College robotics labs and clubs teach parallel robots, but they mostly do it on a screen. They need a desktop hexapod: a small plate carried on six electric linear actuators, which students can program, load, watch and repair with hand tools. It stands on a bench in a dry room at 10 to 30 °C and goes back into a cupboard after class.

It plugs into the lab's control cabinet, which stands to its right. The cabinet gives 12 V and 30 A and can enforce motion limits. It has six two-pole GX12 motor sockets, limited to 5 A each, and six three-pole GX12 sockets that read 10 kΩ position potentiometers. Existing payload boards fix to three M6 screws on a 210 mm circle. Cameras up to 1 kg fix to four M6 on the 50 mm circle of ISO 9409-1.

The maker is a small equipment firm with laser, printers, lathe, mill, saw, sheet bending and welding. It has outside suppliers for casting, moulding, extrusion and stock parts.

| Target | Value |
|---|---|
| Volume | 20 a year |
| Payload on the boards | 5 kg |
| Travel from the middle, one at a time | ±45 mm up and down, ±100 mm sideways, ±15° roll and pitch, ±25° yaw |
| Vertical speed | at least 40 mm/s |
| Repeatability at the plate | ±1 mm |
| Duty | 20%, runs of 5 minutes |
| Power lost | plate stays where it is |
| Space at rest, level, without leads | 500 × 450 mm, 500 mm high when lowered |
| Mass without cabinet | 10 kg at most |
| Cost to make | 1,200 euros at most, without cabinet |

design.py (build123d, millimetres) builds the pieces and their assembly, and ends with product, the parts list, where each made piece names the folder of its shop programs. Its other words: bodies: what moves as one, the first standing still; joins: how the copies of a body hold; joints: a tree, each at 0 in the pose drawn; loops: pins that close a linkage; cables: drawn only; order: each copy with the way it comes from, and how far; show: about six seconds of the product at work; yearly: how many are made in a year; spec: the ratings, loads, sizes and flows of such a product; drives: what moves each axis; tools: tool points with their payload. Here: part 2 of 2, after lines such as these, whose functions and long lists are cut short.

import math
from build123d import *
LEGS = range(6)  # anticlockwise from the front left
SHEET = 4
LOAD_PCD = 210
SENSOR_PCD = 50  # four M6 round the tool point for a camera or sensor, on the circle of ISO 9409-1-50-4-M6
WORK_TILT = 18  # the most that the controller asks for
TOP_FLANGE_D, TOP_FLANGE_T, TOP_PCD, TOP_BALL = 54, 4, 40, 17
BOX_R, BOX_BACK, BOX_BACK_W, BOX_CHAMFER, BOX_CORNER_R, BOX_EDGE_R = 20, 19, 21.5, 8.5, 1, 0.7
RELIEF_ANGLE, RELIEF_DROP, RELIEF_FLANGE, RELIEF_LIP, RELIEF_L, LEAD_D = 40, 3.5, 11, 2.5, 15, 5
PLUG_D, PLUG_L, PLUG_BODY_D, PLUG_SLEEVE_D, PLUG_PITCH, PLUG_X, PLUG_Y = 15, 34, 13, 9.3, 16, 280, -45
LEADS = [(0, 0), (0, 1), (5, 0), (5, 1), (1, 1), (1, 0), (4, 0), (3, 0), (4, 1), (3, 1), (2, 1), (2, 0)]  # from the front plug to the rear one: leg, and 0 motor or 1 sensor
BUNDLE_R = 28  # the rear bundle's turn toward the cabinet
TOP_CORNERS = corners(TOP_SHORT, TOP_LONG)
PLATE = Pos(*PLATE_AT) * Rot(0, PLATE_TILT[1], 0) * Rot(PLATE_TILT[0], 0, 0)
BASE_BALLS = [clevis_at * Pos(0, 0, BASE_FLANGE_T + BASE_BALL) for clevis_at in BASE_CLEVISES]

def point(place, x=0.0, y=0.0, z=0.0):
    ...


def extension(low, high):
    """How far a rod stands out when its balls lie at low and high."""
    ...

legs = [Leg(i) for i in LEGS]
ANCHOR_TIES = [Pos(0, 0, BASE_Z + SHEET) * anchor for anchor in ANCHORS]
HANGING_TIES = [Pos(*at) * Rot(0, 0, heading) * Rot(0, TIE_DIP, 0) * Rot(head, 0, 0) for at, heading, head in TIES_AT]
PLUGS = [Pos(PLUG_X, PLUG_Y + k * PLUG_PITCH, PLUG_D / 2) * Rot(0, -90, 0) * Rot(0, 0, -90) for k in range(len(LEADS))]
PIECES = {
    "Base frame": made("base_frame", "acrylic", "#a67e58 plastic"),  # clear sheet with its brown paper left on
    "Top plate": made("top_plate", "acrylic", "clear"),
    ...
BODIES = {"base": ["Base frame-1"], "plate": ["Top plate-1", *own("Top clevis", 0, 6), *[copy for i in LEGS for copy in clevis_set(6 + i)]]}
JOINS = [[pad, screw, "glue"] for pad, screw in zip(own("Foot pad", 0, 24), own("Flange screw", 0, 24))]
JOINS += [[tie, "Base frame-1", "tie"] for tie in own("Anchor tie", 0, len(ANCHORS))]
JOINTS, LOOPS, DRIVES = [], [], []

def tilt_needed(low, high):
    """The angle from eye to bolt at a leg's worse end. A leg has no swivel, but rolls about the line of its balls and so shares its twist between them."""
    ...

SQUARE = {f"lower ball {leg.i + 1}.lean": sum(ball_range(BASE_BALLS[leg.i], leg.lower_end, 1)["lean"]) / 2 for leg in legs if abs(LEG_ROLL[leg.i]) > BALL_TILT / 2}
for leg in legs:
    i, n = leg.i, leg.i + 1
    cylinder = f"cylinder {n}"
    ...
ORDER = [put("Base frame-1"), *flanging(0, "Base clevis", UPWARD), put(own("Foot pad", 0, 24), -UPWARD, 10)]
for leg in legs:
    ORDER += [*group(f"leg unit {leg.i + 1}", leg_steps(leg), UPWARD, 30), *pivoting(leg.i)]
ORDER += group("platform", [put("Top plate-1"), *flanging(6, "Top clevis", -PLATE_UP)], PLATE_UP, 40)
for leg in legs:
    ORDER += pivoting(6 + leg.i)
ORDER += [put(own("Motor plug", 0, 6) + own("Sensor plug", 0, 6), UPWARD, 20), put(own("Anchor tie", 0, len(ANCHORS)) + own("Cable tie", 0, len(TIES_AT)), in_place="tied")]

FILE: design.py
# ---------------------------------------------------------------- wiring
# The controller stands in a cabinet of its own, into which the twelve plugs go; that cabinet holds supply, fuses, drivers and stop button
# 12 V, 30 A from the cabinet's supply, cut by its stop button: for each leg a 3 A blade fuse and an H-bridge limited to 5 A -> motor plug -> two-core lead
#   -> the actuator's own end switches and motor, and back. The fuse (ISO 8820-3) carries 3.3 A for good and opens within 50 s at 4.8 A,
#   by when a stalled winding has warmed by 30 K.
# 5 V, 3 mA from the controller: sensor plug -> three-core lead -> the ends of the actuator's potentiometer; its wiper returns to an analogue input,
#   which a pull-down takes out of range if the lead opens.
# The controller stops all six legs when one lags its command by 3 mm, reads out of range, or stays at 5 A for 0.5 s; 3 mm on all six use up 3.7 degrees of a rod end's tilt.
# It also keeps the actuators' duty: 20% at 156 N, 50% at a quarter of that, and 5 minutes at a time. The mean loss of 6 W warms a leg by 12 K.
# There are no holding brakes and no fans: the actuators hold their load without power.
def tied(k, side):
    return tuple(point(HANGING_TIES[k], y=side * LEAD_D / 2))


# Each lead hangs in a service loop from its gearbox to an anchor tie, which takes any pull from the cabinet's side. Over the whole work space,
# with the leg rolled as far as its rod ends allow, every loop is 14 mm or more longer than a taut lead with its bends.
# Legs 2 and 5 share a tie from opposite sides, so their two loops ahead of it are deep enough for both legs to swing away at once
LEAD_LOOPS = {  # each lead's way over the base, in bends of three diameters or more
    (0, 0): [(-39, -135, 80), (-27, -120, 72), (-20, -103, 63), (-15, -82, 54), (41, 21, 8), (60, 23, 7), (126, -5, 19)],
    (0, 1): [(-80, -82, 85), (-64, -39, 68), (-40, 31, 36), (-27, 46, 25), tied(0, -1), (21, 34, 14), (40, 7, 18), (104, -24, 27), (130, -16, 26)],
    (5, 0): [(-101, -25, 85), (-83, -5, 75), (-73, 11, 66), (-62, 26, 56), (-48, 37, 45), (-30, 42, 35), (22, 22, 25), (109, -16, 28), (128, -8, 28)],
    (5, 1): [(-156, 25, 78), (-149, 47, 71), (-128, 68, 60), (-76, 66, 41), (-57, 60, 35), (-28, 55, 24), tied(0, 1), (20, 61, 11), (69, 42, 10), (86, 26, 15), (133, 0, 18)],
    (1, 1): [(73, -157, 87), (-34, -131, 86), (-48, -93, 85), (-53, -55, 78), (-43, -28, 64), (-34, -21, 60), tied(1, -1), (21, 4, 44), (50, 19, 34), tied(2, 1), (126, 12, 26)],
    (1, 0): [(72, -88, 74), (46, -69, 51), (36, -59, 36), (27, -29, 8), (36, 0, 9), (70, 31, 18), tied(2, -1), (119, 26, 24)],
    (4, 0): [(-62, 55, 78), (-59, 36, 78), (-45, -9, 72), (-36, -13, 65), (-22, -11, 56), tied(1, 1), (22, 42, 34), (37, 97, 17), (48, 113, 16), (90, 117, 21)],
    (3, 0): [(55, 98, 77), (88, 71, 61), (107, 74, 65), (119, 87, 70), (121, 107, 68), (112, 120, 56), (103, 118, 39)],
    (4, 1): [(-17, 110, 86), (33, 83, 82), (84, 84, 77), (116, 115, 75), (121, 127, 60), (114, 123, 32), (108, 106, 23)],
    (3, 1): [(136, 152, 57), (138, 147, 38), (129, 135, 23), (117, 119, 18)],
    (2, 1): [(107, 53, 100), (106, 73, 102), (107, 94, 100), (111, 116, 88), (115, 124, 48), (114, 105, 25)],
    (2, 0): [(200, 44, 84), (187, 102, 65), (171, 119, 51), (153, 125, 37), (136, 121, 25)],
}
LEAD_SEATS = [(column * LEAD_D, row * LEAD_D) for column, row in ((-1, 0.5), (-1, 1.5), (0, 1.5), (0, 0.5), (1, 1.5), (1, 0.5))]  # in an anchor tie


def cable(d, finish, *runs):
    """A cable through runs of (body, place, points); at each point it heads along the circle through that point and its two neighbours."""
    spots = [(body, point(place, *p)) for body, place, points in runs for p in points]
    chords = [b - a for (_, a), (_, b) in zip(spots, spots[1:])]
    heading = [(a * b.length**2 + b * a.length**2).normalized() for a, b in zip(chords[:1] + chords, chords + chords[-1:])]
    return {"d": d, "finish": finish, "through": [[body, at, ahead] for (body, at), ahead in zip(spots, heading)]}


def lead(k):
    """From the gearbox through its loop and its anchor tie, round in the bundle, and out to its plug."""
    (i, relief), anchor, seat = LEADS[k], ANCHOR_TIES[k // len(LEAD_SEATS)], LEAD_SEATS[k % len(LEAD_SEATS)]
    plug, turn = PLUGS[k], round(-anchor.orientation.Z)
    bundle = [anchor * Pos(x, 0) for x in (-5, -3, 5)]
    bundle += [anchor * Pos(5, BUNDLE_R) * Rot(0, 0, angle) * Pos(0, -BUNDLE_R) for angle in range(20, turn, 20)]
    lashed = [point(place, 0, *seat) for place in bundle]
    middle = (lashed[-1] + point(plug, z=PLUG_L + 10)) / 2
    return cable(LEAD_D, "black rubber", (f"cylinder {i + 1}", legs[i].reliefs[relief], [(BOX_R - LEAD_D + 1, 0, 0), (BOX_R + RELIEF_L - 2, 0, 0), (BOX_R + RELIEF_L, 0, 0)]),
                 ("base", Location(), [*LEAD_LOOPS[i, relief], *map(tuple, lashed), (middle.X, middle.Y, lashed[-1].Z)]), ("base", plug, [(0, 0, PLUG_L + 4), (0, 0, PLUG_L + 2), (0, 0, PLUG_L - 11)]))


CABLES = [lead(k) for k in range(len(LEADS))]


def move(seconds, x=0, y=0, z=445, roll=0, pitch=0, yaw=0):
    """The six rods' travel that brings the plate to this pose."""
    plate = Pos(x, y, z) * Rot(0, 0, yaw) * Rot(roll, pitch, 0)
    balls = [plate * corner * Pos(0, 0, -TOP_FLANGE_T - TOP_BALL) for corner in TOP_CORNERS]
    assert max(map(tilt_needed, BASE_BALLS, balls)) <= WORK_TILT
    return {"move": {f"leg {leg.i + 1}": round(extension(BASE_BALLS[leg.i].position, balls[leg.i].position) - leg.out, 1) for leg in legs} | SQUARE, "seconds": seconds}


product = {
    "name": "Desktop Stewart platform, a hexapod robot with six electric cylinders",
    "yearly": 20,
    "pieces": PIECES,
    "bodies": BODIES,
    "joins": JOINS,
    "joints": JOINTS,
    "loops": LOOPS,
    "drives": DRIVES,
    "tools": [{"on": "Top plate-1", "at": point(PLATE, z=SHEET), "payload_kg": 5}],
    "cables": CABLES,
    "order": ORDER,
    "show": [move(1, z=415), move(1.8, z=495), move(1.2, z=460, pitch=10), move(1, z=455, roll=-10), move(1, z=455, yaw=15), move(1.2, x=40, z=450),
             {"move": {f"leg {i + 1}": 0 for i in LEGS} | dict.fromkeys(SQUARE, 0), "seconds": 1}],
    "spec": {"grams": 8800, "volts": 12, "watts": 220, "loads": [{"on": "Top plate-1", "newtons": 50, "way": [0, 0, -1]}],
             "mates": [["Top plate-1", f"PCD {LOAD_PCD}"], ["Top plate-1", f"PCD {SENSOR_PCD}"]]},
}
